Hello,

We sell small ball valves, butterfly valves and dampers to builders of water-treatment skids, and we want a pneumatic quarter-turn actuator under our own label. Air opens the valve. When air or power fails, the actuator must close it unaided. We expect to take 20,000 a year.

It belongs in our 20 N m class, which is the torque of the air alone at 6 bar. The valve itself needs 7.2 N m in both directions over the full 90 degrees, also at 6 bar. Some lines reach 8 bar, and a stall at that pressure must do no harm. Installers need to trim each end position by at least 4 degrees either way. Plant rooms are damp and range from -20 to 80 °C. We want half a million cycles without regreasing.

Skids are crowded: at most 165 mm long, 90 mm wide and 110 mm above the valve flange, and no more than 1.6 kg.

It must fit these neighbours:
- below, an ISO 5211 F04 flange with an 11 mm square stem, set straight or at 45 degrees;
- on top, VDI/VDE 3845 accessories on 80 x 30 mm, with the shaft standing 20 mm high;
- on the side, a solenoid valve to the same standard: two G1/8 ports 24 mm apart and M5 holes in two rows 32 mm apart.

Our fitters open actuators on site with hand tools to change seals. Nothing inside may fly out at them.

We are aiming for 45 euros ex works, assembled and tested. The contract maker builds pneumatic cylinders. It will pay for one set of tools, but not for left-hand and right-hand versions of a part, and its benches do no shimming or hand fitting.

Regards,
Purchasing, valve packages

The designer's answer:

**What the valve and the air line ask for**

1. *Two weak points set the size.* A return spring is weakest with the valve closed, and the air is weakest with it open, where it also compresses the springs. Both must leave 7.2 N m. I allow 8.5% loss in teeth and bearings, plus seal drag of 0.55 N m, or 1.2 N m under pressure. These are estimates still to be tested. The springs then need (7.2 + 0.55) / 0.915 = 8.5 N m closed.

2. *The stall case is 8 bar.* With the valve stuck closed, the shaft sees about 21 N m after friction, and is sized for 22.

**Turning air into a quarter turn**

3. *Two opposed pistons, each with a rack, on one pinion.* Their forces on the shaft form a pure couple. One piston on the same pinion would need twice the area, a 73.5 mm bore. With 14 mm of body under and over it and the 20 mm shaft end, that stands 121.5 mm high, over the 110 limit. A vane has corner seals and no natural room for springs.

4. *Bore 52 mm, pitch radius 10 mm.* The springs rise 1.6 times over the stroke, so the air needs 8.5 x 1.6 + (7.2 + 1.2) / 0.915 = 22.8 N m. A 50 mm bore gives 23.6, which is just enough. But with 40% more friction than assumed the springs need (7.2 + 0.8) / 0.881 = 9.1 N m closed, and the air 9.1 x 1.6 + (7.2 + 1.7) / 0.881 = 24.7 N m, where 50 mm fails. 52 mm gives 2 x 0.6 x 2,124 x 0.010 = 25.5 N m. The stroke is 15.7 mm.

5. *Sixteen teeth, module 1.25, shifted by 0.3* against undercut. The racks are cast in one with the pistons in A380 and their teeth are used as cast; only the heads are turned. Cutting the teeth would add an operation on 40,000 pistons, which works against the price aim. At 22 N m each rack carries 1.1 kN: 1,100 / (20 x 1.25 x 0.48) = 92 MPa at the tooth root. A380 yields at about 160 MPa, but notch and fatigue at the root still have to be worked out.

**Closing without air, and opening the caps safely**

6. *Twelve small springs, six at each end.* One large coil at each end could give the force. But the springs need 26.1 mm to relax and the cap bolts have only 23 mm of thread, so the cap would leave under load. Six small springs can each be held by a light riveted tie at 74 N. Each cartridge is 52.4 mm long when free and 50.7 mm fitted, so it goes slack after 1.7 mm. With the valve jammed open that becomes 15.7 + 0.9 + 1.7 = 18.3 mm, and 16 mm cap bolts would run out at 9 mm with about 600 N still on the cap. So the bolts are 30 mm long, and 4.7 mm of thread still holds when the cartridges go slack. Their holes stand 42 mm apart, because at 40 mm the upper ones would touch the accessory holes; this leaves 1 mm between them.

7. *Spring size.* Wire 1.7 mm, outside 14 mm, 15 working coils. Each gives 79.5 N closed and 127 N open, so the twelve give 9.5 and 15.3 N m. With 12 coils they would give 8.8 and 16 N m. That leaves 7.5 N m at each weak end, but about 7.1 with a stop trimmed 5 degrees outward, and 6.7 with 40% more friction than assumed. The three more coils cost 2 x 3 x 1.7 = 10.2 mm of length. Stress is 1.19 x 8FD / πd³, or 600 to 970 MPa. For the cycles asked, the wire is silicon-chromium, shot peened and preset. These forces assume a shear modulus of 81.5 GPa; at 79.5 GPa, usual for this wire, they are 2.5% lower and leave 8.0 N m to close the valve.

**Holding both end positions**

8. *A cam on the shaft and two M6 screws in the rear wall.* Screws through the caps could limit only the outward stroke. The cam sets both ends, 9.5 mm from the axis, and 0.85 mm of screw travel gives 5 degrees.

9. *The cam is investment-cast 304 stainless, not hardened, for cost, but the load at 8 bar calls for a harder grade.* Its stops are crowned to R18 so that they meet the middle of the screw tip at any trim. At 8 bar, open, the load is (34 - 15.3) / 0.0095 = 1.97 kN.

**Shaft, bearings and leaks**

10. *The shaft is free-cutting steel 11SMnPb30, nickel plated, and goes in from below.* Its weakest torque section is the 17.4 mm neck over the 11.5 mm pilot hole: 26 MPa at 22 N m. Bending by the stop load is worse: 1,520 x 7.5 / (π x 11.1³ / 32) = 85 MPa in the upper O-ring's groove, whose fatigue must be checked with its notch. The cam is too wide for the 25 mm lower seat, so it is a separate piece on a lobed seat that fits only in time.

11. *Plain POM bearings, greased once.* Split rings carry the shaft, bands carry the pistons, and a pad behind each rack takes the tooth-parting force. The upper ring takes most of the stop load: 1.52 kN / (14.4 x 8) = 13.2 MPa. Its creep under that load at 80 °C is yet to be calculated. End play is 0.5 mm nominal and 0.2 to 0.9 over the tolerances, so no shims are needed.

**Air ways without hoses**

12. *A separate port plate.* At the ports the body wall is only 8.2 mm thick, and a G1/8 port is drilled 10.4 mm deep. A thick pad in the extrusion would run the full 108 mm and add about 50 g. The plate costs two screws and two O-rings.

13. *Port 2 feeds the room between the pistons.* Port 4 meets a 3 mm passage extruded into the body, which opens into both caps so that the spring rooms breathe. The solenoid valve bolts straight on. There are no cables.

**How the pieces are made**

- Body and port plate: 6063-T6 extrusions, sawn, machined and anodised. Dies are cheap and the metal is dense under pressure.
- End caps: A380, die cast, joint face skimmed, powder coated. One cap fits either end, either way up.
- Pistons: A380, die cast on slides, one shape for both ends.
- Shaft: turned, milled, hobbed, broached.
- Cam: lost wax, nest milled, hole broached.
- Bearings, bands and pads: moulded POM. Spring sleeves: moulded PA6-GF30.
- Springs: cold coiled, ends ground, peened, preset, epoxy coated.
- Spring seats: DC01 strip, drawn. Ties: cold headed C10C.
- Cap seals: moulded NBR.
- Bought: O-rings, stainless screws, nuts and washers, retaining ring.

**Putting it together**

1. Fit O-rings and split rings to the shaft, grease, and push it halfway in from below.
2. Bring the cam and inner thrust bearing in through the bore, lower them onto the shaft, and push it home.
3. Add the outer thrust bearing, washer and retaining ring.
4. Dress both pistons, enter them together, and turn the shaft to draw them in. A 35 mm relief lets the cam turn past its working range.
5. Fit the stop screws.
6. Rivet the cartridges. Stand the body on end, load six, and fit seal and cap, with the bolts tightened crosswise to 5 N m. Turn over and repeat.
7. Fit the plate O-rings and plate. Set 0 and 90 degrees, lock the nuts, leak test.

For a seal change, vent the air, see that the shaft is closed, and back the cap bolts off crosswise, two turns at a time, until the caps come free. If the valve has jammed open, do the same with the actuator still on the valve: taken off first, it would kick round as the flange screws come out. Keep hands out of the bore until both caps and all cartridges are off, as the valve may let go. To reach the piston seals, lift out the cartridges, remove the stop screws and turn the shaft to wind the pistons out.

**Against the brief**

- Closing unaided: the springs do it once the solenoid valve vents port 2; to be tested.
- 20 N m class: 25.5 x 0.915 - 1.2 = 22 N m; to be tested.
- 7.2 N m both ways: 9.5 x 0.915 - 0.55 = 8.1 N m closed and (25.5 - 15.3) x 0.915 - 1.2 = 8.1 N m open by calculation; to be tested. With a stop trimmed 5 degrees outward it falls to 7.8, and 40% more friction than assumed would bring it to 7.3. With that trim and that friction together, (25.5 - 15.6) x 0.881 - 1.7 = 7.0 N m is left at the open end, a slight miss, so friction must be measured before the springs are ordered. At 79.5 GPa the closed end misses too: (9.3 - 0.3) x 0.881 - 0.8 = 7.1 N m. The springs' free length must be set to suit the friction found, with their load tolerance counted in. If friction does prove 40% up, free length alone leaves next to nothing to spare, and the springs also need two more coils, for 2 x 2 x 1.7 = 6.8 mm of length.
- Stall at 8 bar: not met yet. With a contact modulus of 106 GPa, the cam's contact stress is √(1,970 x 106,000 / (π x 4.7 x 18)) = 890 MPa, so the soft stop will bed in and the setting may need a second trim. It yields only until a flat carries the load at the casting's yield point of 175 MPa: 1,970 / (4.7 x 175) = 2.4 mm wide and 2.4² / (8 x 18) = 0.04 mm deep, or 0.2 degrees at 9.5 mm. How that flat wears over half a million cycles is part of the test. A stall must do no harm, so the cam needs a hardened grade, such as 17-4 PH, and the screws harder tips.
- Trim: met, 5 degrees either way against 4.
- Half a million cycles, damp and -20 to 80 °C: to be tested.
- Length 155.9 mm, width 78 mm with a stop screw backed out, height 100 mm, mass 1,477 g, against 165, 90 and 110 mm and 1,600 g: met.
- Valve and accessory faces: met, with M5 holes on a 42 mm circle and an 11.05 mm double square below, and holes on 80 x 30 mm and a 20 mm shaft end on top. Solenoid face: met, with G1/8 ports 24 mm apart, M5 rows 32 mm apart, and the ports level with the middle of the M5 rows. Even 1 mm off it, the seal under the solenoid would be in doubt.
- Safe opening: met. The cartridges go slack after 1.7 mm with the shaft closed and after 18.3 mm with the valve jammed open, and the cap bolts hold for 23 mm. Each tie then carries 74 N, only 18 MPa in its 2.3 mm tail.
- One set of tools, no shimming: met, as one cap and one piston serve both ends and the end play never falls below 0.2 mm.
- 45 euros: not costed; the maker's quote is needed before tools are ordered. Extruded body, as-cast racks and shared caps serve it; the long springs, deep caps and long cap bolts work against it.
- Tooth play gives about 1.1 degrees of lost motion on reversal. I accept that for open-and-shut duty.

design.py (build123d, millimetres) builds the pieces and their assembly, and ends with product, the parts list, where each made piece names the folder of its shop programs. Its other words: bodies: what moves as one, the first standing still; joins: how the copies of a body hold; joints: a tree, each at 0 in the pose drawn; after: joints that move first; holds_by: the pair that keeps a setting, or hand, or load; flexible: thin and springy; stops: copies that meet at the end of a range; couples: gears, screws, belts and cables; springs: their two ends; order: each copy with the way it comes from, and how far; show: about six seconds of the product at work; stands: false if it is held, hung or bolted down; mounted: what a wall, door or bench holds; set: formed after fitting; yearly: how many are made in a year; spec: the ratings, loads, sizes and flows of such a product; drives: what moves each axis; tolerances: datums, sizes and fits that matter, by piece.

FILE: design.py
"""Pneumatic quarter-turn actuator: rack and pinion, spring return, 20 N m class, flange F04. It stands closed."""
from math import acos, atan2, cos, degrees, hypot, pi, radians, sin, sqrt, tan

from build123d import *


# ---- Threads: diameter, pitch
M5, M6 = (5, 0.8), (6, 1.0)
G18 = (9.728, 0.907)                      # G1/8 to ISO 228
mouth = 0.2                               # countersink at a thread's mouth, a side
drill_angle = 140

# ---- Body: an extrusion along x
overall_l, overall_w, stop_proud = 155.9, 68.5, 9.2       # the stop screws stand so far beyond the width at most
body_l, body_w, body_h, body_r = 108, 53, 80, 1.5
axis_z = body_h / 2
swell_r, swell_blend = 30, 2
bore_d, bore_lead, bore_lead_angle = 52, 2.2, 20          # cylinder bore and the lead-in for the piston's O-ring
duct_y, duct_z, duct_d = -20.5, 64, 3     # lengthwise passage from port 4 to both caps
top_holes = (80, 30)                      # VDI/VDE 3845 size AA 1
flange_pcd, spigot_d, spigot_h = 42, 30, 3    # ISO 5211 F04 on the underside
mount_thread, mount_drill = 10, 11.5      # top and flange holes: 8 of full thread and the tap's lead
bolt_thread, bolt_drill = 25.2, 26.4      # holes for cap bolts: 23.6 of full thread and the tap's lead
plate_thread, plate_drill = 11.2, 12.4    # holes for plate screws: 9.6 of full thread and the tap's lead
upper_seat_d, lower_seat_d = 14.5, 25     # shaft seats
upper_lead, lower_lead, seat_lead_angle = 1.2, 1.4, 30    # their lead-ins
ceiling_d, ceiling_z = 23.5, 66.5         # face for the inner thrust bearing
recess_d, recess_h = 22, 0.3              # spot face round the outer thrust bearing
nest_d, nest_h = 20.3, 0.4                # a nest centres each thrust bearing, one in the body and one in the cam
stop_pitch, stop_z = 19, 59.75            # stop screws in the rear wall
stop_face_d, stop_face_h = 13, 0.8        # their spot faces
stop_cone_d = 10                          # a 90 degree seat, 93 % full, down which the washer wedges the O-ring into the thread
stop_cone_h = (stop_cone_d - M6[0]) / 2
stop_depth = 16                           # through the wall
relief_d, relief_z, relief_h = 35, 57.5, 6    # room for the cam to turn all round, so that the racks can be wound in

# ---- Port plate: VDI/VDE 3845 (NAMUR) face, 24 x 32
plate_l, plate_h, plate_t, plate_z = 65, 40, 12, 58.5
plate_gap, plate_break = 0.3, 0.5
port_pitch, port_z, namur_rows = 24, 58.5, 32
port_thread, port_drill = 9, 10.4         # ISO 16030: 7.4 of full thread and a bottoming tap's lead
air_d, throat_depth = 3, 2.4
throats = [(-port_pitch / 2, 59.5), (port_pitch / 2, 63)]     # x, z: port 2 passes under the passage, port 4 meets it
air_depths = (15, 7.5)                    # in the body, in line with the throats: through the wall, and into the passage
gland_d, gland_h = 7.9, 1.2               # they grip the plate's O-rings, and lie in the body to leave the ports their depth
plate_screw_pitch, plate_screw_z = 46, 70.5      # clear of the cap bolts' holes
clear_d, sink_d, sink_h = 5.5, 9.5, 5.3
namur_holes = [(x, plate_z + side * namur_rows / 2) for side in (1, -1) for x in (0, -side * port_pitch / 2)]

# ---- End cap: along its own z from the joint face
cap_h = (overall_l - body_l) / 2
cap_flange, cap_draft = 6, 3
cap_rim_r, cap_blend_r, cap_edge_r = 3, 2, 1
cap_bolts = (42, 67)                      # the upper holes pass 1 mm clear of the accessory holes
cap_room_r, cap_room_h, cap_floor = 24.8, 15.6, 21.4      # spring room and the floor of its pockets
funnel_draft = 10                         # the pockets are funnels that gather the cartridges' free ends
core_draft, core_r, root_blend = 4, 0.8, 0.5      # cored faces of the die castings
seal_path_r, seal_lobe_r, seal_blend = 27.7, 3.7, 3       # the seal's loop round bore and passage
seal_groove_w, seal_groove_h = 2, 1.6
seal_w, seal_h, seal_edge_r = 1.3, 2, 0.5     # squeezed by 20 %
notch_r, notch_l, notch_w, notch_h = 28, 10, 2.4, 3       # air way from the passage into the spring room
duct_r = hypot(duct_y, duct_z - axis_z)
duct_angles = [degrees(atan2(j * (duct_z - axis_z), i * duct_y)) for i in (1, -1) for j in (1, -1)]     # a cap fits either end, either way up

# ---- Rack and pinion
module, teeth, pressure_angle, shift = 1.25, 16, 20, 0.3
pinion_backlash, rack_backlash = 0.05, 0.15
pitch_r, tooth_pitch = module * teeth / 2, pi * module
tip_r, root_r = pitch_r + module * (1 + shift), pitch_r - module * (1.25 - shift)
swing, trim = 90, 5                                           # each end can be set by trim either way
rack_ratio = pitch_r * radians(1)                             # mm a degree

# ---- Pinion shaft: heights above the body's underside
foot_z, shaft_top = 1, 100
lower_d, lower_top, upper_d = 24.5, 15.5, 14      # journals
neck_d, neck_r, teeth_z = 17.4, 1.2, 28           # run-out of the hob
cam_z, spline_top = 55.5, 64.6
lobes, spline_d, scallop_d, scallop_root_d = 8, 17.6, 10, 15.6    # lobed seat of the cam, whose hole clears the upper O-ring
master_shift = 4                                  # two opposite lobes are wider by so many degrees a side, so that the cam goes on in time only
scallop_angles = [(k + 0.5) * 360 / lobes + master_shift * (1, 0, 0, -1)[k % 4] for k in range(lobes)]
lower_bearing_z, lower_bearing_h, upper_bearing_z, upper_bearing_h = 4.6, 4, 71.3, 8
bearing_t, bearing_play, bearing_slit = 1, 0.1, 1                                     # split POM rings, without draft; the slit takes their growth
groove_play = 0.2                                 # beside a ring in its groove
lower_seal, lower_seal_root, lower_seal_z, lower_seal_w = (22, 1.8), 22, 11.2, 2.4    # bore and cord; the groove's root, middle and width: 17 % squeeze
upper_seal, upper_seal_root, upper_seal_z, upper_seal_w = (11, 2), 11.1, 69.1, 2.6    # 15 % squeeze
thrust_od, thrust_t, washer_t = 20, 1.2, 0.5
thrust_id, thrust_break = 15.8, 0.2               # the upper O-ring passes clear through it
thrust_r = (thrust_id + thrust_od) / 4
end_play = 0.5                                    # over the inner thrust bearing
thrust_zs = (ceiling_z - end_play - thrust_t, body_h - recess_h - nest_h)
clip_z = thrust_zs[1] + thrust_t + washer_t
clip_groove_d, clip_groove_w, clip_t = 13.4, 1.15, 1              # DIN 471 for a 14 shaft: 13.4 h11, and a width within 1.1 H13
clip_r, clip_offset, clip_lug_r, clip_lug_w, clip_gap = 8.45, 0.35, 10, 7, 0.6
clip_eye_x, clip_eye_pitch, clip_eye_d = 8.25, 3.6, 1.7
collar_top, stem_z, stem_d, stem_chamfer = 83.5, 84.7, 12.7, 0.7
flats_af, flats_h, slot_w, slot_h = 9, 10, 4, 4                   # VDI/VDE 3845 drive
flats_break, stem_mouth = 0.4, 0.5
stem_thread, stem_drill = 14, 15.5                                # 12 of full thread and the tap's lead
socket_af, socket_corners, socket_h = 11.05, 14.6, 13.2           # ISO 5211 double square, in the middle of 11 H11
pilot_d, pilot_h, socket_lead_d = 11.5, 15.5, 15                  # room for the broach's chips, and the lead-in
shaft_break = 0.4

# ---- Stop cam
cam_w, leaf_w, cam_t, cam_corner_r = 25, 24.4, 6.8, 1.5           # over its stops and over its flats; it is as high as the screws' tips
crown_r = 18                                                      # each stop is crowned, and meets the middle of the tip at any trim
cam_hub_d, cam_play = 22.5, 0.1
cam_h = thrust_zs[0] - cam_z
cam_lead_d, cam_lead_h = 18.6, 1.2                                # lead-in of its hole

# ---- Piston: along its own x from the face that the air presses on
piston_x, piston_d, piston_l, piston_break = 21.5, 51.5, 12.5, 0.4    # piston_x: its face, closed
piston_seal, piston_seal_root, piston_seal_x, piston_seal_w = (47.29, 2.62), 47.4, 3.2, 3.4       # AS568-134: 12 % squeeze
band_x, band_h, band_t, band_slit = 7, 4, 1.25, 2
piston_floor = 3.2                                                    # floor of the spring pockets
rack_l, rack_w, rack_back_r, rack_draft = 40.5, 22.4, 24.8, 1
rack_foot = 1                                                         # rack and gussets begin so far inside the head
rack_teeth, rack_bevel, rack_shoulder = 7, 1, 13.5
gusset_pitch, gusset_t, gusset_l, gusset_draft = 7.5, 3, 9.5, 3
rack_core_x, rack_core, rack_core_y = -10.5, (16, 13), -15            # pocket in the rack's back
pad_x, pad_l, pad_w, pad_y, pad_play = -30.3, 16, 14, -22.5, (0.6, 0.2)
peg_pitch, peg_d, peg_l, peg_hole_l = (5.4, 8), 3.5, 3, 7             # six cored holes, pegs in the middle two
pad_draft, pad_gap, peg_play = 2, 0.1, 0.3                            # the bore keeps the pad on its pegs
rack_line = pitch_r + shift * module
rack_tip_y, rack_root_y = module - rack_line, -1.25 * module - rack_line
band_root = bore_d - bearing_play - 2 * band_t

# ---- Spring cartridges: 79.5 N closed and 127 N open each, which gives 9.5 and 15.3 N m before friction. The wire works between 600 and 970 MPa, peened and preset.
springs, spring_pcd, pocket_d = 6, 29.6, 14.4                         # at each end
pocket_link_r, hub_core_d = 17.5, 8
spring_od, spring_wire, spring_coils, spring_free = 14, 1.7, 15, 75.2     # ends ground; 3.6 clear of solid at 95 degrees
guide_flange, guide_d, guide_hollow_d, guide_draft, guide_break = 1, 10.2, 7.4, 1, 0.5        # the moulded sleeve
sleeve_l, sleeve_floor = 28.1, 1.2
seat_t, seat_l, seat_d, seat_flange_d, seat_bend_r = 0.6, 4, 8.8, 13.6, 1.2       # the seat is drawn from steel, to back the rivet
tie_d, tie_play, tie_head_d, tie_head_h = 3.5, 0.3, 5.5, 0.9
tie_tail_d, tie_rivet_d, tie_rivet_h, seat_hole_d = 2.3, 3.6, 0.7, 2.4
cartridge_free = 52.4                                                 # as the tie holds it outside the actuator
cartridge_x0, cartridge_x1 = piston_x + piston_floor, body_l / 2 + cap_floor
spring_fitted = round(cartridge_x1 - cartridge_x0 - seat_t - guide_flange, 2)
tie_l = cartridge_free - sleeve_l + sleeve_floor - seat_l

# ---- Bought parts
cap_bolt_l, plate_screw_l, stop_screw_l = 30, 16, 22
washer5, washer6 = (5.3, 9, 1), (6.4, 12, 1.6)                        # ISO 7092, to stay on the cap's flange, and ISO 7089
screw_chamfer = 0.6                                                   # at a screw's tip
stop_seal, plate_seal = (5, 1.8), (5, 1.5)                            # the first is stretched over M6 and sinks into its thread
stop_seal_depth = 0.75                                                # of its middle under the washer

UP = (Align.CENTER, Align.CENTER, Align.MIN)
DOWN = (Align.CENTER, Align.CENTER, Align.MAX)


def slope(angle):
    return tan(radians(angle))


def polar(r, angle):
    return r * cos(radians(angle)), r * sin(radians(angle))


def profile(points, plane=Plane.XZ):
    """A closed outline on a plane; a third number rounds that corner."""
    with BuildSketch(plane) as sketch:
        Polygon(*[p[:2] for p in points], align=None)
        for u, v, radius in (p for p in points if len(p) == 3):
            fillet(sketch.vertices().sort_by_distance((u, v, 0))[0], radius)
    return sketch.sketch


def drilled(d, depth):
    """The room of a drilled hole below z = 0, with the drill's point."""
    with BuildPart() as hole:
        revolve(profile([(0, 0), (d / 2, 0), (d / 2, -depth), (0, -depth - d / 2 / slope(drill_angle / 2))]), Axis.Z)
    return hole.part


def tap_drill(thread):
    return round(thread[0] - thread[1], 1)


def tapped(thread, length, depth=None, flat=False, sink=mouth):
    """The room of a tapped hole below z = 0: countersink, thread and, if it is blind, the rest of the drilled hole."""
    r, core = thread[0] / 2, tap_drill(thread) / 2
    point = 0 if flat else core / slope(drill_angle / 2)
    end = [(core, -length), (core, -depth), (0, -depth - point)] if depth else [(0, -length)]
    with BuildPart() as hole:
        revolve(profile([(0, 0), (r + sink, 0), (r, -sink), (r, -length), *end]), Axis.Z)
    return hole.part


def cored(size, depth, draft, radius=0):
    """The room of a drafted pocket, from z = 0 up to its floor, which has that size and that radius all round."""
    lean = depth * slope(draft)
    with BuildPart() as pocket:
        with BuildSketch():
            RectangleRounded(size[0] + 2 * lean, size[1] + 2 * lean, min(2 * core_r, 0.45 * min(size)) + lean)
        extrude(amount=depth, taper=draft)
        if radius:
            fillet(pocket.edges().group_by(Axis.Z)[-1], radius)
    return pocket.part


def spring_pockets(depth, draft, floor_r):
    """The room of six linked pockets, from their mouth at z = 0 up to their floor."""
    outer, lean = pocket_link_r, depth * slope(draft)
    with BuildPart() as pockets:
        with BuildSketch() as flower:
            Circle(outer + lean)
            with PolarLocations(spring_pcd / 2, springs):
                Circle(pocket_d / 2 + lean)
            fillet([v for v in flower.vertices() if abs(Vector(v).length - outer - lean) < 1e-4], core_r)
        extrude(amount=depth, taper=draft)
        # cored hub, which closes the pockets toward the middle
        hub, core = (spring_pcd - pocket_d) / 2, hub_core_d / 2
        revolve(profile([(core + lean, 0), (hub - lean, 0), (hub, depth), (core, depth)]), Axis.Z, mode=Mode.SUBTRACT)
        fillet(pockets.edges().group_by(Axis.Z)[-1], floor_r)
    return pockets.part


def body_outline():
    """The outside of the extrusion, about the bore."""
    with BuildSketch() as outline:
        RectangleRounded(body_w, body_h, body_r)
        Circle(swell_r)
        fillet([v for v in outline.vertices() if abs(abs(v.X) - body_w / 2) < 1e-6 and abs(v.Y) < swell_r], swell_blend)
    return outline.sketch


def make_body():
    front = Plane((0, -body_w / 2, 0), x_dir=(1, 0, 0), z_dir=(0, -1, 0))
    rear = Plane((0, body_w / 2 - stop_face_h, stop_z), x_dir=(1, 0, 0), z_dir=(0, 1, 0))
    half, lead = body_l / 2, slope(seat_lead_angle)
    with BuildPart() as body:
        # extrusion with the air passage
        with BuildSketch(Plane.YZ):
            with Locations((0, axis_z)):
                add(body_outline())
            with Locations((duct_y, duct_z)):
                Circle(duct_d / 2, mode=Mode.SUBTRACT)
        extrude(amount=half, both=True)
        # cylinder bore
        r, flare = bore_d / 2, bore_d / 2 + bore_lead * slope(bore_lead_angle)
        revolve(profile([(-half, 0), (-half, flare), (bore_lead - half, r), (half - bore_lead, r), (half, flare), (half, 0)], Plane.XY.offset(axis_z)),
                Axis((0, 0, axis_z), (1, 0, 0)), mode=Mode.SUBTRACT)
        # centring recess, shaft seats and thrust faces
        low, up = lower_seat_d / 2, upper_seat_d / 2
        revolve(profile([(0, 0), (spigot_d / 2, 0), (spigot_d / 2, spigot_h), (low + lower_lead * lead, spigot_h), (low, spigot_h + lower_lead), (low, axis_z),
                         (ceiling_d / 2, axis_z), (ceiling_d / 2, ceiling_z), (up + upper_lead * lead, ceiling_z), (up, ceiling_z + upper_lead),
                         (up, body_h), (0, body_h)]), Axis.Z, mode=Mode.SUBTRACT)
        with Locations((0, 0, body_h)):
            Cylinder(recess_d / 2, recess_h, align=DOWN, mode=Mode.SUBTRACT)
            Cylinder(nest_d / 2, recess_h + nest_h, align=DOWN, mode=Mode.SUBTRACT)
        # room for the cam
        with Locations((0, 0, relief_z)):
            Cylinder(relief_d / 2, relief_h, align=UP, mode=Mode.SUBTRACT)
        # accessory holes and valve flange
        with Locations((0, 0, body_h)), GridLocations(*top_holes, 2, 2):
            add(tapped(M5, mount_thread, mount_drill), mode=Mode.SUBTRACT)
        with Locations(-Plane.XY), PolarLocations(flange_pcd / 2, 4, 45):
            add(tapped(M5, mount_thread, mount_drill), mode=Mode.SUBTRACT)
        # holes for the cap bolts
        for side in (1, -1):
            with Locations(Plane((side * half, 0, axis_z), x_dir=(0, 1, 0), z_dir=(side, 0, 0))), GridLocations(*cap_bolts, 2, 2):
                add(tapped(M5, bolt_thread, bolt_drill), mode=Mode.SUBTRACT)
        # front wall: plate screws and air ways
        with Locations(front), Locations((0, plate_screw_z)), GridLocations(plate_screw_pitch, 0, 2, 1):
            add(tapped(M5, plate_thread, plate_drill), mode=Mode.SUBTRACT)
        for throat, depth in zip(throats, air_depths):
            with Locations(front), Locations(throat):
                Cylinder(gland_d / 2, gland_h, align=DOWN, mode=Mode.SUBTRACT)
                add(drilled(air_d, depth), mode=Mode.SUBTRACT)
        # rear wall: stop screws
        with Locations(rear), GridLocations(stop_pitch, 0, 2, 1):
            Cylinder(stop_face_d / 2, swell_r - body_w / 2 + stop_face_h, align=UP, mode=Mode.SUBTRACT)
            add(tapped(M6, stop_depth, sink=stop_cone_h), mode=Mode.SUBTRACT)
    return body.part


def plate_outline():
    """The plate's extruded section; its face lies at 0 and its back at plate_t."""
    with BuildSketch() as outline:
        Rectangle(plate_t, plate_h, align=(Align.MIN, Align.CENTER))
        chamfer(outline.vertices().sort_by_distance((plate_t, plate_h / 2, 0))[0], plate_break)
        with Locations((plate_t + body_w / 2, axis_z - plate_z)):
            Circle(swell_r + plate_gap, mode=Mode.SUBTRACT)
    return outline.sketch


def make_port_plate():
    with BuildPart() as plate:
        with BuildSketch(Plane.YZ):
            add(plate_outline())
        extrude(amount=plate_l / 2, both=True)
        with Locations(Plane.XZ), Locations((0, -plate_z)):
            # ports 2 and 4, and the holes for the solenoid valve
            with Locations((0, port_z)), GridLocations(port_pitch, 0, 2, 1):
                add(tapped(G18, port_thread, port_drill, flat=True), mode=Mode.SUBTRACT)
            with Locations(*namur_holes):
                add(tapped(M5, plate_t), mode=Mode.SUBTRACT)
            with Locations((0, plate_screw_z)), GridLocations(plate_screw_pitch, 0, 2, 1):
                CounterBoreHole(clear_d / 2, sink_d / 2, sink_h, plate_t)
        # throats in the back
        for x, z in throats:
            with Locations(Plane((x, plate_t, z - plate_z), z_dir=(0, 1, 0))):
                add(drilled(air_d, throat_depth), mode=Mode.SUBTRACT)
    return plate.part


def seal_loop(out):
    """All that the cap seal's loop encloses, grown by out."""
    with BuildSketch() as loop:
        Circle(seal_path_r + out)
        for angle in duct_angles:
            with PolarLocations(duct_r / 2, 1, angle):
                SlotCenterToCenter(duct_r, 2 * (seal_lobe_r + out))
        fillet([v for v in loop.vertices() if abs(Vector(v).length - seal_path_r - out) < 1e-4 and abs(v.Y) > duct_d], seal_blend - out)
    return loop.sketch


def along_seal_loop(section):
    """A section, given as distance from the loop and z, swept round it."""
    path = seal_loop(0).wire()
    start = Plane(path @ 0, x_dir=(path % 0).cross(Vector(0, 0, 1)), z_dir=-(path % 0))
    with BuildPart() as ring:
        sweep(profile(section, start), path)
    return ring.part


def seal_groove():
    half, lean = seal_groove_w / 2, seal_groove_h * slope(core_draft)
    return along_seal_loop([(-half - lean, 0), (half + lean, 0), (half - lean, seal_groove_h, root_blend), (lean - half, seal_groove_h, root_blend)])


def cup_r(z):
    return swell_r - z * slope(cap_draft)


def make_end_cap():
    ear_h = cap_flange + 2 * cap_blend_r
    with BuildPart() as cap:
        # flange, blended into the cup
        with BuildSketch():
            RectangleRounded(body_w, body_h, body_r)
        extrude(amount=ear_h, taper=cap_draft)
        revolve(profile([(0, 0), (body_h, 0), (body_h, cap_flange), (cup_r(cap_flange), cap_flange, cap_blend_r), (cup_r(ear_h), ear_h), (0, ear_h)]),
                Axis.Z, mode=Mode.INTERSECT)
        sides = [f for f in cap.faces() if f.bounding_box().min.Z < 1e-3 < f.bounding_box().max.Z]
        fillet([e for f in sides for e in f.edges() if cap_flange - 1e-3 < e.bounding_box().min.Z < ear_h - 1e-3], cap_edge_r)
        # cup
        revolve(profile([(0, 0), (swell_r, 0), (cup_r(cap_h), cap_h, cap_rim_r), (0, cap_h)]), Axis.Z)
        # spring room and pockets
        revolve(profile([(0, 0), (cap_room_r, 0), (cap_room_r - cap_room_h * slope(cap_draft), cap_room_h, core_r), (0, cap_room_h)]), Axis.Z, mode=Mode.SUBTRACT)
        with Locations((0, 0, cap_room_h)):
            add(spring_pockets(cap_floor - cap_room_h, funnel_draft, core_r), mode=Mode.SUBTRACT)
        # seal groove
        add(seal_groove(), mode=Mode.SUBTRACT)
        # air ways
        for angle in duct_angles:
            with PolarLocations(notch_r, 1, angle):
                add(cored((notch_l, notch_w), notch_h, core_draft, core_r), mode=Mode.SUBTRACT)
        # bolt holes
        with GridLocations(*cap_bolts, 2, 2):
            Cone(clear_d / 2 + cap_flange * slope(cap_draft), clear_d / 2, cap_flange, align=UP, mode=Mode.SUBTRACT)
    return cap.part


def make_cap_seal():
    return along_seal_loop([(i * seal_w / 2, j * seal_h / 2, seal_edge_r) for i, j in ((-1, -1), (1, -1), (1, 1), (-1, 1))])


def rack_outline():
    """The rack from above: a gap faces the shaft when the actuator is closed."""
    lean, half = slope(pressure_angle), (tooth_pitch / 2 - rack_backlash) / 2
    top, root = half - module * lean, half + 1.25 * module * lean
    first = -piston_x - (int((rack_l - piston_x) / tooth_pitch + 0.5) - 0.5) * tooth_pitch
    points = [(-rack_l, -bore_d / 2), (-rack_l, rack_tip_y - (first - top + rack_l) / lean)]
    for k in range(rack_teeth):
        x = first + k * tooth_pitch
        points += [(x - top, rack_tip_y), (x + top, rack_tip_y), (x + root, rack_root_y, 0.3 * module), (x + tooth_pitch - root, rack_root_y, 0.3 * module)]
    last = first + rack_teeth * tooth_pitch - top
    return points + [(last, rack_tip_y), (rack_foot, rack_tip_y + (rack_foot - last) * slope(2 * rack_draft)), (rack_foot, -bore_d / 2)]


def rack_section(x):
    """The rack across, with bevels at the ends of its teeth."""
    half = rack_w / 2 + x * slope(rack_draft)
    side = [(rack_tip_y + module, half - rack_bevel), (-rack_shoulder, half), (-bore_d / 2, half)]
    return profile(side + [(y, -z) for y, z in side[::-1]], Plane.YZ.offset(x))


def make_rack():
    with BuildPart() as rack:
        loft([rack_section(rack_foot), rack_section(-rack_l)], ruled=True)
        extrude(profile(rack_outline(), Plane.XY), amount=rack_w, both=True, mode=Mode.INTERSECT)
        revolve(profile([(rack_foot, 0), (rack_foot, rack_back_r), (-rack_l, rack_back_r - rack_l * slope(rack_draft)), (-rack_l, 0)], Plane.XY), Axis.X, mode=Mode.INTERSECT)
    return rack.part


def head_outline():
    """The turned outside of the piston's head: x, radius."""
    r, seal, band = piston_d / 2, piston_seal_root / 2, band_root / 2
    seal0, seal1 = piston_seal_x - piston_seal_w / 2, piston_seal_x + piston_seal_w / 2
    band0, band1 = band_x - groove_play / 2, band_x + band_h + groove_play / 2
    return [(0, r - piston_break), (piston_break, r), (seal0, r), (seal0, seal), (seal1, seal), (seal1, r), (band0, r), (band0, band), (band1, band), (band1, r),
            (piston_l - piston_break, r), (piston_l, r - piston_break)]


def peg_hole():
    with BuildPart() as hole:
        revolve(profile([(0, 0), (peg_d / 2, 0), (peg_d / 2 - peg_hole_l * slope(core_draft), peg_hole_l, core_r), (0, peg_hole_l)]), Axis.Z)
    return hole.part


def make_piston_casting(outside):
    """The piston before it is turned, its head's rim running through outside."""
    back = Plane((0, -bore_d / 2, 0), x_dir=(1, 0, 0), z_dir=(0, 1, 0))
    with BuildPart() as piston:
        # head with the spring pockets
        revolve(profile([(0, 0), *outside, (piston_l, 0)], Plane.XY), Axis.X)
        with Locations(-Plane.YZ.offset(piston_l)):
            add(spring_pockets(piston_l - piston_floor, core_draft, root_blend), mode=Mode.SUBTRACT)
        # rack and gussets
        add(make_rack())
        for z in (-gusset_pitch, 0, gusset_pitch):
            sections = []
            for x in (rack_foot, -gusset_l):
                half, y0, y1 = gusset_t / 2 + x * slope(gusset_draft), rack_root_y, rack_tip_y + gusset_l + x
                sections.append(profile([(y0, z - half), (y1, z - half), (y1, z + half), (y0, z + half)], Plane.YZ.offset(x)))
            loft(sections, ruled=True)
        standing = [e for f in piston.faces() if f.bounding_box().min.X < -root_blend for e in f.edges()]
        fillet([e for e in standing if e.bounding_box().min.X > -1e-3 and e.bounding_box().min.Y > rack_tip_y], root_blend)
        # pocket in the rack's back, and the seat of the pad
        with Locations(back):
            with Locations((rack_core_x, 0)):
                add(cored(rack_core, bore_d / 2 + rack_core_y, core_draft, core_r), mode=Mode.SUBTRACT)
            with Locations((pad_x, 0)):
                add(cored((pad_l + 2 * pad_play[0], pad_w + 2 * pad_play[1]), bore_d / 2 + pad_y, 2 * core_draft), mode=Mode.SUBTRACT)
            with Locations((pad_x, 0, bore_d / 2 + pad_y)), GridLocations(*peg_pitch, 3, 2):
                add(peg_hole(), mode=Mode.SUBTRACT)
    return piston.part


def make_piston():
    with BuildPart() as piston:
        add(make_piston_casting([(0, bore_d / 2), (piston_l, bore_d / 2)]))
        # turned rim with the grooves for O-ring and band
        revolve(profile([(0, swell_r), *head_outline(), (piston_l, swell_r)], Plane.XY), Axis.X, mode=Mode.SUBTRACT)
    return piston.part


def make_rack_pad():
    """It lies on z = 0 with its pegs down; its crown runs in the bore."""
    crown, peg_r = bore_d / 2 - pad_gap, (peg_d - peg_play) / 2
    with BuildPart() as pad:
        with BuildSketch():
            RectangleRounded(pad_l, pad_w, 2 * core_r)
        extrude(amount=crown + pad_y + 1, taper=pad_draft)
        with Locations((0, 0, pad_y)):
            Cylinder(crown, 2 * pad_l, rotation=(0, 90, 0), mode=Mode.INTERSECT)
        with GridLocations(*peg_pitch, 1, 2):
            Cone(peg_r - peg_l * slope(core_draft), peg_r, peg_l, align=DOWN)
    return pad.part


def split_ring(seat_d, height, wall=bearing_t, slit=bearing_slit):
    """A POM bearing ring for that bore, slit so that it springs into its groove."""
    outer = (seat_d - bearing_play) / 2
    with BuildPart() as ring:
        with BuildSketch():
            Circle(outer)
            Circle(outer - wall, mode=Mode.SUBTRACT)
            Rectangle(seat_d, slit, align=(Align.MIN, Align.CENTER), mode=Mode.SUBTRACT)
        extrude(amount=height)
    return ring.part


def make_piston_band():
    return split_ring(bore_d, band_h, band_t, band_slit)


def make_upper_bearing():
    return split_ring(upper_seat_d, upper_bearing_h)


def make_lower_bearing():
    return split_ring(lower_seat_d, lower_bearing_h)


def flat_ring(inner_d, outer_d, height):
    with BuildPart() as ring:
        with BuildSketch():
            Circle(outer_d / 2)
            Circle(inner_d / 2, mode=Mode.SUBTRACT)
        extrude(amount=height)
    return ring.part


def make_thrust_bearing():
    with BuildPart() as ring:
        add(flat_ring(thrust_id, thrust_od, thrust_t))
        chamfer(ring.edges().filter_by(GeomType.CIRCLE).group_by(SortBy.RADIUS)[0], thrust_break)
    return ring.part


def pinion_outline():
    """Involute teeth; one of them points along +x."""
    base_r, alpha = pitch_r * cos(radians(pressure_angle)), radians(pressure_angle)
    thick = tooth_pitch / 2 + 2 * shift * module * tan(alpha) - pinion_backlash

    def half_angle(r):
        at = acos(base_r / r)
        return degrees(thick / (2 * pitch_r) + tan(alpha) - alpha - tan(at) + at)

    flank = [(r, half_angle(r)) for r in (base_r + (tip_r - base_r) * k / 5 for k in range(6))]
    step = 360 / teeth
    with BuildSketch() as outline:
        with BuildLine():
            for k in range(teeth):
                rising = [polar(r, k * step - a) for r, a in flank]
                falling = [polar(r, k * step + a) for r, a in flank[::-1]]
                Spline(*rising)
                ThreePointArc(rising[-1], polar(tip_r, k * step), falling[0])
                Spline(*falling)
                ThreePointArc(falling[-1], polar(root_r, (k + 0.5) * step), polar(base_r, (k + 1) * step - flank[0][1]))
        make_face()
    return outline.sketch


scallop_places = [polar((scallop_root_d + scallop_d) / 2, angle) for angle in scallop_angles]


def lobed_outline(play=0.0):
    """The cam's seat: a round with eight scallops."""
    with BuildSketch() as outline:
        Circle((spline_d + play) / 2)
        with Locations(*scallop_places):
            Circle((scallop_d - play) / 2, mode=Mode.SUBTRACT)
    return outline.sketch


def socket_outline():
    with BuildSketch() as outline:
        Rectangle(socket_af, socket_af)
        Rectangle(socket_af, socket_af, rotation=45)
        Circle(socket_corners / 2, mode=Mode.INTERSECT)
    return outline.sketch


def shaft_outline():
    """The turned outside of the shaft, from foot to tip, without its grooves: radius, z."""
    low, up, b = lower_d / 2, upper_d / 2, shaft_break
    return [(low - b, foot_z), (low, foot_z + b), (low, lower_top - b), (low - b, lower_top), (neck_d / 2, lower_top), (neck_d / 2, teeth_z), (tip_r, teeth_z),
            (tip_r, cam_z), (spline_d / 2, cam_z), (spline_d / 2, spline_top - b), (spline_d / 2 - b, spline_top), (up, spline_top), (up, collar_top),
            (stem_d / 2, stem_z), (stem_d / 2, shaft_top - stem_chamfer), (stem_d / 2 - stem_chamfer, shaft_top)]


shaft_grooves = {      # root diameter, lower edge, width
    "lower bearing": (lower_seat_d - bearing_play - 2 * bearing_t, lower_bearing_z - groove_play / 2, lower_bearing_h + groove_play),
    "lower O-ring": (lower_seal_root, lower_seal_z - lower_seal_w / 2, lower_seal_w),
    "upper O-ring": (upper_seal_root, upper_seal_z - upper_seal_w / 2, upper_seal_w),
    "upper bearing": (upper_seat_d - bearing_play - 2 * bearing_t, upper_bearing_z - groove_play / 2, upper_bearing_h + groove_play),
    "retaining ring": (clip_groove_d, clip_z + clip_t - clip_groove_w, clip_groove_w),
}


def make_pinion_shaft():
    with BuildPart() as shaft:
        # turned blank with its grooves
        revolve(profile([(0, foot_z), *[(*p, neck_r) if p[0] == neck_d / 2 and p[1] <= teeth_z else p for p in shaft_outline()], (0, shaft_top)]), Axis.Z)
        for root_d, z, width in shaft_grooves.values():
            with Locations((0, 0, z)):
                add(flat_ring(root_d, lower_seat_d, width), mode=Mode.SUBTRACT)
        # tooth gaps
        with BuildSketch(Plane.XY.offset(teeth_z - neck_r)):
            Circle(lower_d / 2)
            add(pinion_outline(), mode=Mode.SUBTRACT)
        extrude(amount=cam_z - teeth_z + neck_r, mode=Mode.SUBTRACT)
        # scallops of the cam's seat
        with Locations((0, 0, cam_z)), Locations(*scallop_places):
            Cylinder(scallop_d / 2, spline_top - cam_z, align=UP, mode=Mode.SUBTRACT)
        # flats, slot and thread at the tip
        for side in (1, -1):
            flat = [(flats_af / 2 - flats_break, 0), (flats_af / 2, -flats_break), (flats_af / 2, -flats_h), (stem_d, -flats_h), (stem_d, 0)]
            extrude(profile([(side * x, shaft_top + z) for x, z in flat]), amount=stem_d, both=True, mode=Mode.SUBTRACT)
        with Locations((0, 0, shaft_top)):
            Box(slot_w, 2 * stem_d, slot_h, align=DOWN, mode=Mode.SUBTRACT)
            add(tapped(M6, stem_thread, stem_drill, sink=stem_mouth), mode=Mode.SUBTRACT)
        # socket for the valve's stem
        with Locations(Location((0, 0, foot_z), (180, 0, 0))):
            add(drilled(pilot_d, pilot_h), mode=Mode.SUBTRACT)
        with BuildSketch(Plane.XY.offset(foot_z)):
            add(socket_outline())
        extrude(amount=socket_h, mode=Mode.SUBTRACT)
        with Locations((0, 0, foot_z)):
            Cone(socket_lead_d / 2, pilot_d / 2, (socket_lead_d - pilot_d) / 2, align=UP, mode=Mode.SUBTRACT)
    return shaft.part


def cam_corner():
    """A corner of the cam, with a crowned stop on each side; the upper one faces the left screw."""
    x, y = stop_pitch / 2, cam_w / 2 - crown_r
    with BuildSketch() as corner:
        Rectangle(cam_w, cam_w, align=(Align.MAX, Align.MIN))
        for centre in ((-x, y), (-y, x)):
            with Locations(centre):
                Circle(crown_r, mode=Mode.INTERSECT)
        Rectangle(leaf_w / 2, leaf_w / 2, align=(Align.MAX, Align.MIN))
        fillet(corner.vertices().sort_by_distance((-cam_w, cam_w, 0))[0], cam_corner_r)
    return corner.sketch


def make_cam_casting(play):
    """The cam before its nest is milled, with that play in its hole."""
    with BuildPart() as cam:
        # a leaf with two square corners: one meets the left screw when closed, the other the right screw when open
        with BuildSketch():
            Circle(leaf_w / 2)
            with PolarLocations(0, 2):
                add(cam_corner())
        extrude(amount=cam_t)
        # hub and lobed hole
        Cylinder(cam_hub_d / 2, cam_h + nest_h, align=UP)
        extrude(lobed_outline(play), amount=cam_h + nest_h, mode=Mode.SUBTRACT)
        Cone(cam_lead_d / 2, scallop_root_d / 2 - 1, cam_lead_h, align=UP, mode=Mode.SUBTRACT)
    return cam.part


def make_stop_cam():
    with BuildPart() as cam:
        add(make_cam_casting(cam_play))
        # nest of the inner thrust bearing
        with Locations((0, 0, cam_h)):
            Cylinder(nest_d / 2, nest_h, align=UP, mode=Mode.SUBTRACT)
    return cam.part


def make_spring_sleeve():
    """A flanged cup; the spring bears on the flange, and the tie slides through its floor."""
    rim, hole, lean, hollow = spring_od / 2, (tie_d + tie_play) / 2, slope(guide_draft), sleeve_l - sleeve_floor
    outer, inner, nose = guide_d / 2, guide_hollow_d / 2, guide_d / 2 - (sleeve_l - guide_flange) * lean
    with BuildPart() as sleeve:
        revolve(profile([(inner, 0), (rim - guide_break, 0), (rim, guide_break), (rim, guide_flange), (outer, guide_flange, 0.3), (nose, sleeve_l, guide_break),
                         (hole, sleeve_l), (hole, hollow), (inner - hollow * lean, hollow, 0.3)]), Axis.Z)
    return sleeve.part


def seat_faces(hole_r, rim_r):
    """The seat's two faces, from its hole to its rim: that which the punch forms, and that which the spring bears on."""
    wall, small, large = seat_d / 2, seat_bend_r, seat_bend_r + seat_t
    return ([(hole_r, seat_l - seat_t), (wall - seat_t, seat_l - seat_t, small), (wall - seat_t, 0, large), (rim_r, 0)],
            [(hole_r, seat_l), (wall, seat_l, large), (wall, seat_t, small), (rim_r, seat_t)])


def make_spring_seat():
    inside, outside = seat_faces(seat_hole_d / 2, seat_flange_d / 2)
    with BuildPart() as seat:
        revolve(profile(inside + outside[::-1]), Axis.Z)
    return seat.part


def tie_outline():
    """From the tail's shoulder at z = 0 to the head."""
    return [(tie_tail_d / 2, 0), (tie_d / 2, 0), (tie_d / 2, tie_l), (tie_head_d / 2, tie_l), (tie_head_d / 2, tie_l + tie_head_h), (0, tie_l + tie_head_h)]


def make_spring_tie():
    with BuildPart() as tie:
        low = -seat_t - tie_rivet_h
        revolve(profile([(0, low), (tie_rivet_d / 2, low, tie_rivet_h / 2), (tie_rivet_d / 2, -seat_t), (tie_tail_d / 2, -seat_t), *tie_outline()]), Axis.Z)
    return tie.part


def make_spring():
    return flat_ring(spring_od - 2 * spring_wire, spring_od, spring_fitted)


# ---- Standard parts
def hexagon(af, height, both=False):
    """A bolt's head or a nut on z = 0, its corners turned off."""
    corner = af / sqrt(3)
    drop = (corner - af / 2) * slope(30)
    foot = [(af / 2, 0), (corner, drop)] if both else [(corner, 0)]
    with BuildPart() as head:
        with BuildSketch():
            RegularPolygon(corner, 6)
        extrude(amount=height)
        revolve(profile([(0, 0), *[(r + 0.01 * (r == corner), z) for r, z in foot], (corner + 0.01, height - drop), (af / 2 - 0.05, height), (0, height)]), Axis.Z, mode=Mode.INTERSECT)
    return head.part


def hex_bolt(thread, length, af, head_h):
    with BuildPart() as bolt:
        add(hexagon(af, head_h, both=True))
        Cylinder(thread[0] / 2, length, align=DOWN)
        chamfer(bolt.edges().sort_by(Axis.Z)[0], screw_chamfer)
    return bolt.part


def make_cap_bolt():
    return hex_bolt(M5, cap_bolt_l, 8, 3.5)       # ISO 4017


def make_stop_screw():
    return hex_bolt(M6, stop_screw_l, 10, 4)      # ISO 4017, in a length of DIN 933


def make_lock_nut():
    with BuildPart() as nut:
        add(hexagon(10, 5.2, both=True))          # ISO 4032
        Hole(M6[0] / 2)
    return nut.part


def make_plate_screw():
    with BuildPart() as screw:                    # ISO 4762
        Cylinder(8.5 / 2, 5, align=UP)
        chamfer(screw.edges().sort_by(Axis.Z)[-1], 0.4)
        Cylinder(M5[0] / 2, plate_screw_l, align=DOWN)
        chamfer(screw.edges().sort_by(Axis.Z)[0], screw_chamfer)
        with BuildSketch(Plane.XY.offset(5)):
            RegularPolygon(2, 6, major_radius=False)
        extrude(amount=-2.75, mode=Mode.SUBTRACT)
    return screw.part


def o_ring(bore, cord):
    with BuildPart() as ring:
        Torus((bore + cord) / 2, cord / 2)
    return ring.part


def make_retaining_ring():
    with BuildPart() as ring:                     # DIN 471, 14 x 1
        with BuildSketch():
            Circle(clip_lug_r)
            Rectangle(clip_lug_r, clip_lug_w, align=(Align.MIN, Align.CENTER), mode=Mode.INTERSECT)
            with Locations((-clip_offset, 0)):
                Circle(clip_r)
            Circle(clip_groove_d / 2, mode=Mode.SUBTRACT)
            Rectangle(clip_lug_r, clip_gap, align=(Align.MIN, Align.CENTER), mode=Mode.SUBTRACT)
            with Locations((clip_eye_x, 0)), GridLocations(0, clip_eye_pitch, 1, 2):
                Circle(clip_eye_d / 2, mode=Mode.SUBTRACT)
        extrude(amount=clip_t)
    return ring.part


# ---- Places
ends = [Location(), Location((0, 0, 0), (0, 0, 180))]      # the right end, and the left end turned about the shaft
spring_places = [polar(spring_pcd / 2, k * 360 / springs) for k in range(springs)]
stop_xs = (-stop_pitch / 2, stop_pitch / 2)
stop_face_y, plate_face_y = body_w / 2 - stop_face_h, -body_w / 2 - plate_t
stop_wall_y = sqrt((bore_d / 2) ** 2 - (stop_z - axis_z) ** 2)      # where a stop screw leaves the wall
bolt_x = body_l / 2 + cap_flange
bolt_places = [(i * cap_bolts[0] / 2, j * cap_bolts[1] / 2) for j in (1, -1) for i in (1, -1)]


def on_bore(x, y=0, z=0, inward=False):
    """A place at the right end whose z runs along the bore."""
    return Location(Plane((x, y, axis_z + z), x_dir=(0, 1, 0), z_dir=(-1 if inward else 1, 0, 0)))


def on_wall(x, y, z, side):
    """A place whose z points out of the rear (1) or the front (-1) wall."""
    return Location(Plane((x, y, z), x_dir=(1, 0, 0), z_dir=(0, side, 0)))

if __name__ == "__main__":
    cap, cap_seal, cap_bolt, cap_washer = make_end_cap(), make_cap_seal(), make_cap_bolt(), flat_ring(*washer5)
    piston, band, pad, piston_ring = make_piston(), make_piston_band(), make_rack_pad(), o_ring(*piston_seal)
    spring, sleeve, seat, tie = make_spring(), make_spring_sleeve(), make_spring_seat(), make_spring_tie()
    stop_screw, lock_nut, stop_washer, stop_ring = make_stop_screw(), make_lock_nut(), flat_ring(*washer6), o_ring(*stop_seal)
    thrust, plate_screw, plate_ring = make_thrust_bearing(), make_plate_screw(), o_ring(*plate_seal)
    assembly = Compound(children=[
        Location() * make_body(),  # Body-1
        *[end * on_bore(body_l / 2) * cap for end in ends],  # End cap
        *[end * on_bore(body_l / 2 + seal_groove_h / 2) * cap_seal for end in ends],  # Cap seal
        *[end * on_bore(bolt_x, y, z) * cap_washer for end in ends for y, z in bolt_places],  # Cap washer
        *[end * on_bore(bolt_x + washer5[2], y, z) * cap_bolt for end in ends for y, z in bolt_places],  # Cap bolt
        Location((0, plate_face_y, plate_z)) * make_port_plate(),  # Port plate-1
        *[on_wall(x, gland_h / 2 - body_w / 2, z, -1) * plate_ring for x, z in throats],  # Plate O-ring
        *[on_wall(i * plate_screw_pitch / 2, plate_face_y + sink_h, plate_screw_z, -1) * plate_screw for i in (-1, 1)],  # Plate screw
        Location() * make_pinion_shaft(),  # Pinion shaft-1
        Location((0, 0, lower_bearing_z)) * make_lower_bearing(),  # Lower bearing-1
        Location((0, 0, lower_seal_z)) * o_ring(*lower_seal),  # Lower O-ring-1
        Location((0, 0, upper_seal_z)) * o_ring(*upper_seal),  # Upper O-ring-1
        Location((0, 0, upper_bearing_z)) * make_upper_bearing(),  # Upper bearing-1
        Location((0, 0, cam_z)) * make_stop_cam(),  # Stop cam-1
        *[Location((0, 0, z)) * thrust for z in thrust_zs],  # Thrust bearing
        Location((0, 0, clip_z - washer_t)) * flat_ring(upper_d + 0.1, thrust_od, washer_t),  # Thrust washer-1
        Location((0, 0, clip_z)) * make_retaining_ring(),  # Retaining ring-1
        *[end * Location((piston_x, 0, axis_z)) * piston for end in ends],  # Piston
        *[end * on_bore(piston_x + piston_seal_x) * piston_ring for end in ends],  # Piston O-ring
        *[end * on_bore(piston_x + band_x) * band for end in ends],  # Piston band
        *[end * on_wall(piston_x + pad_x, pad_y, axis_z, -1) * pad for end in ends],  # Rack pad
        *[end * on_bore(cartridge_x0, y, z) * seat for end in ends for y, z in spring_places],  # Spring seat
        *[end * on_bore(cartridge_x0 + seat_l, y, z) * tie for end in ends for y, z in spring_places],  # Spring tie
        *[end * on_bore(cartridge_x0 + seat_t, y, z) * spring for end in ends for y, z in spring_places],  # Spring
        *[end * on_bore(cartridge_x1, y, z, inward=True) * sleeve for end in ends for y, z in spring_places],  # Spring sleeve
        *[on_wall(x, cam_w / 2 + stop_screw_l, stop_z, 1) * stop_screw for x in stop_xs],  # Stop screw
        *[on_wall(x, stop_face_y + washer6[2], stop_z, 1) * lock_nut for x in stop_xs],  # Lock nut
        *[on_wall(x, stop_face_y, stop_z, 1) * stop_washer for x in stop_xs],  # Stop washer
        *[on_wall(x, stop_face_y - stop_seal_depth, stop_z, 1) * stop_ring for x in stop_xs],  # Stop O-ring
    ])


def copies(name, first, last=None):
    return [f"{name}-{k}" for k in range(first, (last or first) + 1)]


def bought_ring(size):
    return {"bought": f"ORING {size[0]}x{size[1]}", "material": "rubber NBR", "finish": "black rubber"}


def stainless(name):
    return {"bought": name, "material": "stainless steel 304", "finish": "stainless steel"}


def pom(folder, **more):
    return {"folder": folder, "material": "acetal (POM)", "finish": "light grey plastic", **more}


sides = [(1, 1, "right piston"), (2, -1, "left piston")]       # copy, way out, body
cartridges = [((n - 1) * springs + k + 1, way, body, way * y, axis_z + z) for n, way, body in sides for k, (y, z) in enumerate(spring_places)]
settings = [(1, "closed stop", -trim), (2, "open stop", swing + trim)]      # copy, body, the shaft's angle with that screw backed out

# How far a stop screw turns for the whole trim, out and in: its tip follows the top of the crown
stop_out, stop_in = (360 / M6[1] * (stop_pitch / 2 * sin(radians(a)) + (crown_r - cam_w / 2) * (1 - cos(radians(a)))) for a in (trim, -trim))
backed_out = {body: stop_out for _, body, _ in settings}
shaft_copies = ["Pinion shaft-1", "Lower bearing-1", "Upper bearing-1", "Lower O-ring-1", "Upper O-ring-1"]

order = [
    {"put": ["Body-1"]},
    {"group": "shaft", "steps": [
        {"put": ["Pinion shaft-1"]},
        {"put": ["Lower O-ring-1"], "from": [0, 0, -1], "travel": 15},
        {"put": ["Lower bearing-1"], "from": [0, 0, -1], "travel": 12},
        {"put": ["Upper O-ring-1"], "from": [0, 0, 1], "travel": 35},
        {"put": ["Upper bearing-1"], "from": [0, 0, 1], "travel": 32}]},
    {"put": ["@shaft"], "from": [0, 0, -1], "travel": 105},
    # One arm holds the shaft halfway in. The other brings the cam through the bore, the thrust bearing in its nest, and lowers it over the
    # shaft's tip; it goes onto the master lobes only in time. The shaft then carries both home.
    {"group": "cam", "steps": [{"put": ["Stop cam-1"]}, {"put": ["Thrust bearing-1"], "from": [0, 0, 1], "travel": 5}]},
    {"put": ["@cam"], "path": [[0, 0, -10], [70, 0, 0]], "aside": {copy: [0, 0, -57] for copy in shaft_copies}},
    {"put": ["Thrust bearing-2"], "from": [0, 0, 1], "travel": 25},
    {"put": ["Thrust washer-1"], "from": [0, 0, 1], "travel": 25},
    {"put": ["Retaining ring-1"], "from": [0, 0, 1], "travel": 25},
]
# Grease keeps each pad on its pegs until the bore shuts it in.
for n, way, body in sides:
    order += [
        {"group": body, "steps": [
            {"put": [f"Piston-{n}"]},
            {"put": [f"Piston O-ring-{n}"], "from": [way, 0, 0], "travel": 15},
            {"put": [f"Piston band-{n}"], "from": [way, 0, 0], "travel": 10},
            {"put": [f"Rack pad-{n}"], "from": [0, -way, 0], "travel": 10}]},
        {"put": [f"@{body}"], "from": [way, 0, 0], "travel": 80}]
for n, *_ in sides:
    order += [
        {"group": f"stop {n}", "steps": [
            {"put": [f"Stop screw-{n}"]},
            {"put": [f"Lock nut-{n}"], "from": [0, -1, 0], "travel": 25},
            {"put": [f"Stop washer-{n}"], "from": [0, -1, 0], "travel": 20},
            {"put": [f"Stop O-ring-{n}"], "from": [0, -1, 0], "travel": 20}]},
        {"put": [f"@stop {n}"], "from": [0, 1, 0], "travel": 25}]
# Each end is loaded and capped in turn, with the body standing on its other end: six cartridges stand upright in the piston's pockets, and
# the cap's funnels gather them. Cap bolts and plate screws are tightened to 5 N m, the cap bolts crosswise.
for n, way, _ in sides:
    for k in range((n - 1) * springs + 1, n * springs + 1):
        order += [
            {"group": f"cartridge {k}", "steps": [
                {"put": [f"Spring seat-{k}"]},
                {"put": [f"Spring-{k}"], "from": [way, 0, 0], "travel": 10},
                {"put": [f"Spring sleeve-{k}"], "from": [way, 0, 0], "travel": 30},
                {"put": [f"Spring tie-{k}"], "from": [way, 0, 0], "travel": 50}]},
            {"put": [f"@cartridge {k}"], "from": [way, 0, 0], "travel": 45}]
    order += [
        {"group": f"cap {n}", "steps": [{"put": [f"End cap-{n}"]}, {"put": [f"Cap seal-{n}"], "from": [-way, 0, 0], "travel": 10}]},
        {"put": [f"@cap {n}"], "from": [way, 0, 0], "travel": 25},
        {"put": copies("Cap washer", 4 * n - 3, 4 * n), "from": [way, 0, 0], "travel": 20},
        {"put": copies("Cap bolt", 4 * n - 3, 4 * n), "from": [way, 0, 0], "travel": 40}]
order += [
    {"put": copies("Plate O-ring", 1, 2), "from": [0, -1, 0], "travel": 10},
    {"put": ["Port plate-1"], "from": [0, -1, 0], "travel": 20},
    {"put": copies("Plate screw", 1, 2), "from": [0, -1, 0], "travel": 25}]

# Supply: air at 6 bar (5.8 to 8 with these springs), 0.8 litre a cycle, from a 3/2 solenoid valve on the plate. Port 2 fills the room between
# the pistons; port 4 lets both spring rooms breathe through the passage. Venting port 2 is the stop circuit: the springs close.
# There are no cables or boards.
product = {
    "name": "Pneumatic quarter-turn rotary actuator, rack and pinion, spring return",
    "yearly": 20000,
    "pieces": {
        "Body": {"folder": "body", "material": "aluminium 6063-T6", "finish": "anodised aluminium",
                 "threads": [{"male": False, "d": M6[0], "pitch": M6[1], "from": [x, stop_face_y - stop_cone_h, stop_z], "to": [x, stop_wall_y, stop_z]} for x in stop_xs]},
        "Port plate": {"folder": "port_plate", "material": "aluminium 6063-T6", "finish": "anodised aluminium"},
        "End cap": {"folder": "end_cap", "material": "aluminium A380", "finish": "#bfc0c2 paint"},
        "Piston": {"folder": "piston", "material": "aluminium A380", "finish": "aluminium"},
        "Pinion shaft": {"folder": "pinion_shaft", "material": "free-cutting steel 11SMnPb30", "finish": "nickel"},
        "Stop cam": {"folder": "stop_cam", "material": "stainless steel 304", "finish": "stainless steel"},      # its casting grade, 1.4308
        "Cap seal": {"folder": "cap_seal", "material": "rubber NBR", "finish": "black rubber"},
        "Piston band": pom("piston_band", flexible=True),
        "Upper bearing": pom("upper_bearing", flexible=True),
        "Lower bearing": pom("lower_bearing", flexible=True),
        "Thrust bearing": pom("thrust_bearing"),
        "Rack pad": pom("rack_pad"),
        "Spring": {"folder": "spring", "material": "spring steel", "finish": "dark grey paint"},      # silicon-chromium wire under epoxy
        "Spring sleeve": {"folder": "spring_sleeve", "material": "PA6-GF30", "finish": "black plastic"},
        "Spring seat": {"folder": "spring_seat", "material": "steel DC01", "finish": "zinc steel"},
        "Spring tie": {"folder": "spring_tie", "material": "cold-heading steel C10C", "finish": "zinc steel", "set": True},
        "Cap bolt": stainless(f"ISO4017 M5x{cap_bolt_l}"),
        "Cap washer": {**stainless("washer ISO 7092 M5"), "grams": 0.3},
        "Plate screw": stainless(f"ISO4762 M5x{plate_screw_l}"),
        "Stop screw": stainless(f"ISO4017 M6x{stop_screw_l}"),
        "Lock nut": stainless("ISO4032 M6"),
        "Stop washer": stainless("ISO7089 M6"),
        "Thrust washer": {**stainless("shim washer DIN 988 14 x 20 x 0.5"), "grams": 0.6},
        "Retaining ring": {"bought": "retaining ring (circlip) DIN 471 14 x 1", "material": "spring steel", "finish": "blackened steel", "grams": 0.7, "flexible": True},
        "Piston O-ring": bought_ring(piston_seal),
        "Upper O-ring": bought_ring(upper_seal),
        "Lower O-ring": bought_ring(lower_seal),
        "Stop O-ring": bought_ring(stop_seal),
        "Plate O-ring": bought_ring(plate_seal),
    },
    "bodies": {
        "housing": ["Body-1"],
        "shaft": [*shaft_copies, "Stop cam-1", "Thrust bearing-1", "Thrust washer-1", "Retaining ring-1"],
        **{body: [f"{name}-{n}" for name in ("Piston", "Piston O-ring", "Piston band", "Rack pad")]
           + [f"{name}-{k}" for k, _, on, *_ in cartridges if on == body for name in ("Spring seat", "Spring tie")] for n, _, body in sides},
        **{body: [f"Stop screw-{n}"] for n, body, _ in settings},
        **{f"{body} nut": [f"Lock nut-{n}"] for n, body, _ in settings},
    },
    "joins": [
        ["Retaining ring-1", "Pinion shaft-1", "snap"],
        ["Upper bearing-1", "Pinion shaft-1", "snap"],
        ["Lower bearing-1", "Pinion shaft-1", "snap"],
        *[[f"Piston band-{n}", f"Piston-{n}", "snap"] for n, *_ in sides],
        *[[f"Spring tie-{k}", f"Spring seat-{k}", "stake"] for k, *_ in cartridges],
    ],
    # As set, the cam meets the left screw at 0 and the right one at 90; the shaft's range and stops are those with both screws backed out.
    # A screw is set with its nut slackened and the cam off it. Its range is that of the trim, though it can be turned right out
    "joints": [
        {"name": "shaft", "type": "hinge", "on": "housing", "moves": "shaft", "at": [0, 0, axis_z], "axis": [0, 0, 1], "range": [-trim, swing + trim], "after": backed_out},
        *[{"name": body, "type": "slide", "on": "housing", "moves": body, "at": [way * (piston_x + band_x), 0, axis_z], "axis": [way, 0, 0],
           "range": [-trim * rack_ratio, (swing + trim) * rack_ratio]} for _, way, body in sides],
        *[{"name": body, "type": "screw", "on": "housing", "moves": body, "at": [x, stop_face_y, stop_z], "axis": [0, 1, 0], "pitch": M6[1], "range": [stop_in, stop_out],
           "after": {f"{body} nut": 360, "shaft": swing / 2}, "holds_by": [f"Lock nut-{n}", f"Stop washer-{n}"]} for x, (n, body, _) in zip(stop_xs, settings)],
        *[{"name": f"{body} nut", "type": "screw", "on": body, "moves": f"{body} nut", "at": [x, stop_face_y, stop_z], "axis": [0, 1, 0], "pitch": M6[1], "range": [0, 360]}
          for x, (_, body, _) in zip(stop_xs, settings)],
    ],
    "couples": [{"follows": body, "drive": "shaft", "ratio": rack_ratio, "between": [f"Piston-{n}", "Pinion shaft-1"]} for n, _, body in sides],
    "stops": [{"joint": "shaft", "at": angle, "between": ["Stop cam-1", f"Stop screw-{n}"]} for n, _, angle in settings],
    "springs": [{"copy": f"Spring-{k}", "from": [body, [way * (cartridge_x0 + seat_t), y, z]], "to": ["housing", [way * (cartridge_x1 - guide_flange), y, z]]}
                for k, way, body, y, z in cartridges],
    # At 6 bar the pistons give 25.5 N m before friction. Teeth, pads and bearings take 8.5 % of what passes them, and the seals 0.55 N m, or 1.2
    # under pressure. So the springs give 8.1 N m closed and 13.4 open, and the air 13.4 closed and 8.1 open: the valve's 7.2 N m is met both ways.
    "drives": [{"joint": body, "by": ["Body-1", f"Piston-{n}"], "rated": 1095, "peak": 1460, "speed": 52} for n, _, body in sides],
    "order": order,
    "show": [{"move": {"shaft": swing}, "seconds": 1.5}, {"move": {"shaft": 0}, "seconds": 1.5}, {"move": {"shaft": swing}, "seconds": 1.5}, {"move": {"shaft": 0}, "seconds": 1.5}],
    "stands": False,
    "mounted": ["Body-1"],      # bolted to the valve's flange
    # Sizes hold after coating. The faces that set the shaft's end play keep it between 0.2 and 0.9. The split rings and bands take the
    # diameter of their grooves, and are gauged by their wall, 0 to 0.03 under: shaft and pistons stay within 0.13 of their bores' axes.
    "tolerances": {
        "Body": {"general": "ISO 2768-mK", "datums": [[flange_pcd, 0, 0], [0, lower_seat_d / 2, lower_seal_z]],
                 "features": [{"at": [piston_x + swing * rack_ratio, 0, axis_z + bore_d / 2], "size": "H8", "ra": 0.4},
                              {"at": [0, lower_seat_d / 2, lower_seal_z], "size": "H8", "ra": 0.8},
                              {"at": [0, upper_seat_d / 2, upper_seal_z], "size": "H8", "position": 0.05, "ra": 0.8},
                              {"at": [0, spigot_d / 2, spigot_h / 2], "size": "H10"},      # for a spigot of 30 f8
                              *[{"at": [0, thrust_r, z], "place": 0.05} for z in (ceiling_z, thrust_zs[1])],
                              *[{"at": [x + gland_d / 2 - 0.5, gland_h - body_w / 2, z], "place": 0.05} for x, z in throats]]},
        "Pinion shaft": {"general": "ISO 2768-mK", "datums": [[pitch_r, 0, cam_z], [lower_d / 2, 0, (foot_z + lower_bearing_z) / 2]],
                         "features": [*[{"at": [d / 2, 0, z + width / 2], "size": "h11" if name == "retaining ring" else "h8", "ra": 1.6} for name, (d, z, width) in shaft_grooves.items()],
                                      {"at": [lower_d / 2, 0, (foot_z + lower_bearing_z) / 2], "size": "h9"},
                                      {"at": [upper_d / 2, 0, clip_z - washer_t], "size": "h9"},
                                      *[{"at": [(upper_d + clip_groove_d) / 4, 0, z], "place": 0.025} for z in (clip_z + clip_t - clip_groove_w, clip_z + clip_t)],
                                      *[{"at": [side * socket_af / 2, socket_af / 3, foot_z + socket_h / 2], "place": 0.025} for side in (1, -1)]]},
        "Stop cam": {"datums": [[thrust_od / 2, 0, 0]], "features": [{"at": [0, (spline_d + nest_d) / 4, cam_h], "place": 0.05}]},
        "Thrust bearing": {"datums": [[0, thrust_r, 0]], "features": [{"at": [0, thrust_r, thrust_t], "place": 0.05}]},
        "Piston": {"general": "ISO 2768-mK",
                   "features": [{"at": [piston_seal_x, piston_seal_root / 2, 0], "size": "h8", "ra": 1.6}, {"at": [band_x + band_h / 2, band_root / 2, 0], "size": "h8", "ra": 1.6},
                                {"at": [band_x - 1, piston_d / 2, 0], "size": "h9"}]},
    },
    "spec": {
        "grams": 1477,
        "size": [overall_l, overall_w + stop_proud, shaft_top],
        "celsius": [-20, 80],
        "work": [{"drive": "right piston", "by": "fluid", "out": "shaft", "travel": swing + 2 * trim, "newtons": 7200, "rated": round(2 * 0.6 * pi * bore_d ** 2 / 4)}],
        "loads": [{"joint": "shaft", "newton_metres": 22}, {"in": "Body-1", "bar": 8}, {"in": "End cap-1", "bar": 8}],      # stalled at 8 bar; the caps see it only if port 4 is fed
        "mates": [["Port plate-1", "G1/8"], ["Body-1", "PCD 42"], ["Pinion shaft-1", "M6"]],
        "flows": [
            {"of": "air", "bar": 8, "in": [throats[0][0], plate_face_y + 1, port_z], "out": [piston_x - 3, 0, axis_z - bore_d / 3], "bore": 2.5},
            *[{"of": "air", "bar": 0.5, "in": [throats[1][0], plate_face_y + 1, port_z], "out": [way * (body_l + cap_room_h) / 2, 0, axis_z], "bore": 1.5} for _, way, _ in sides]],
    },
}
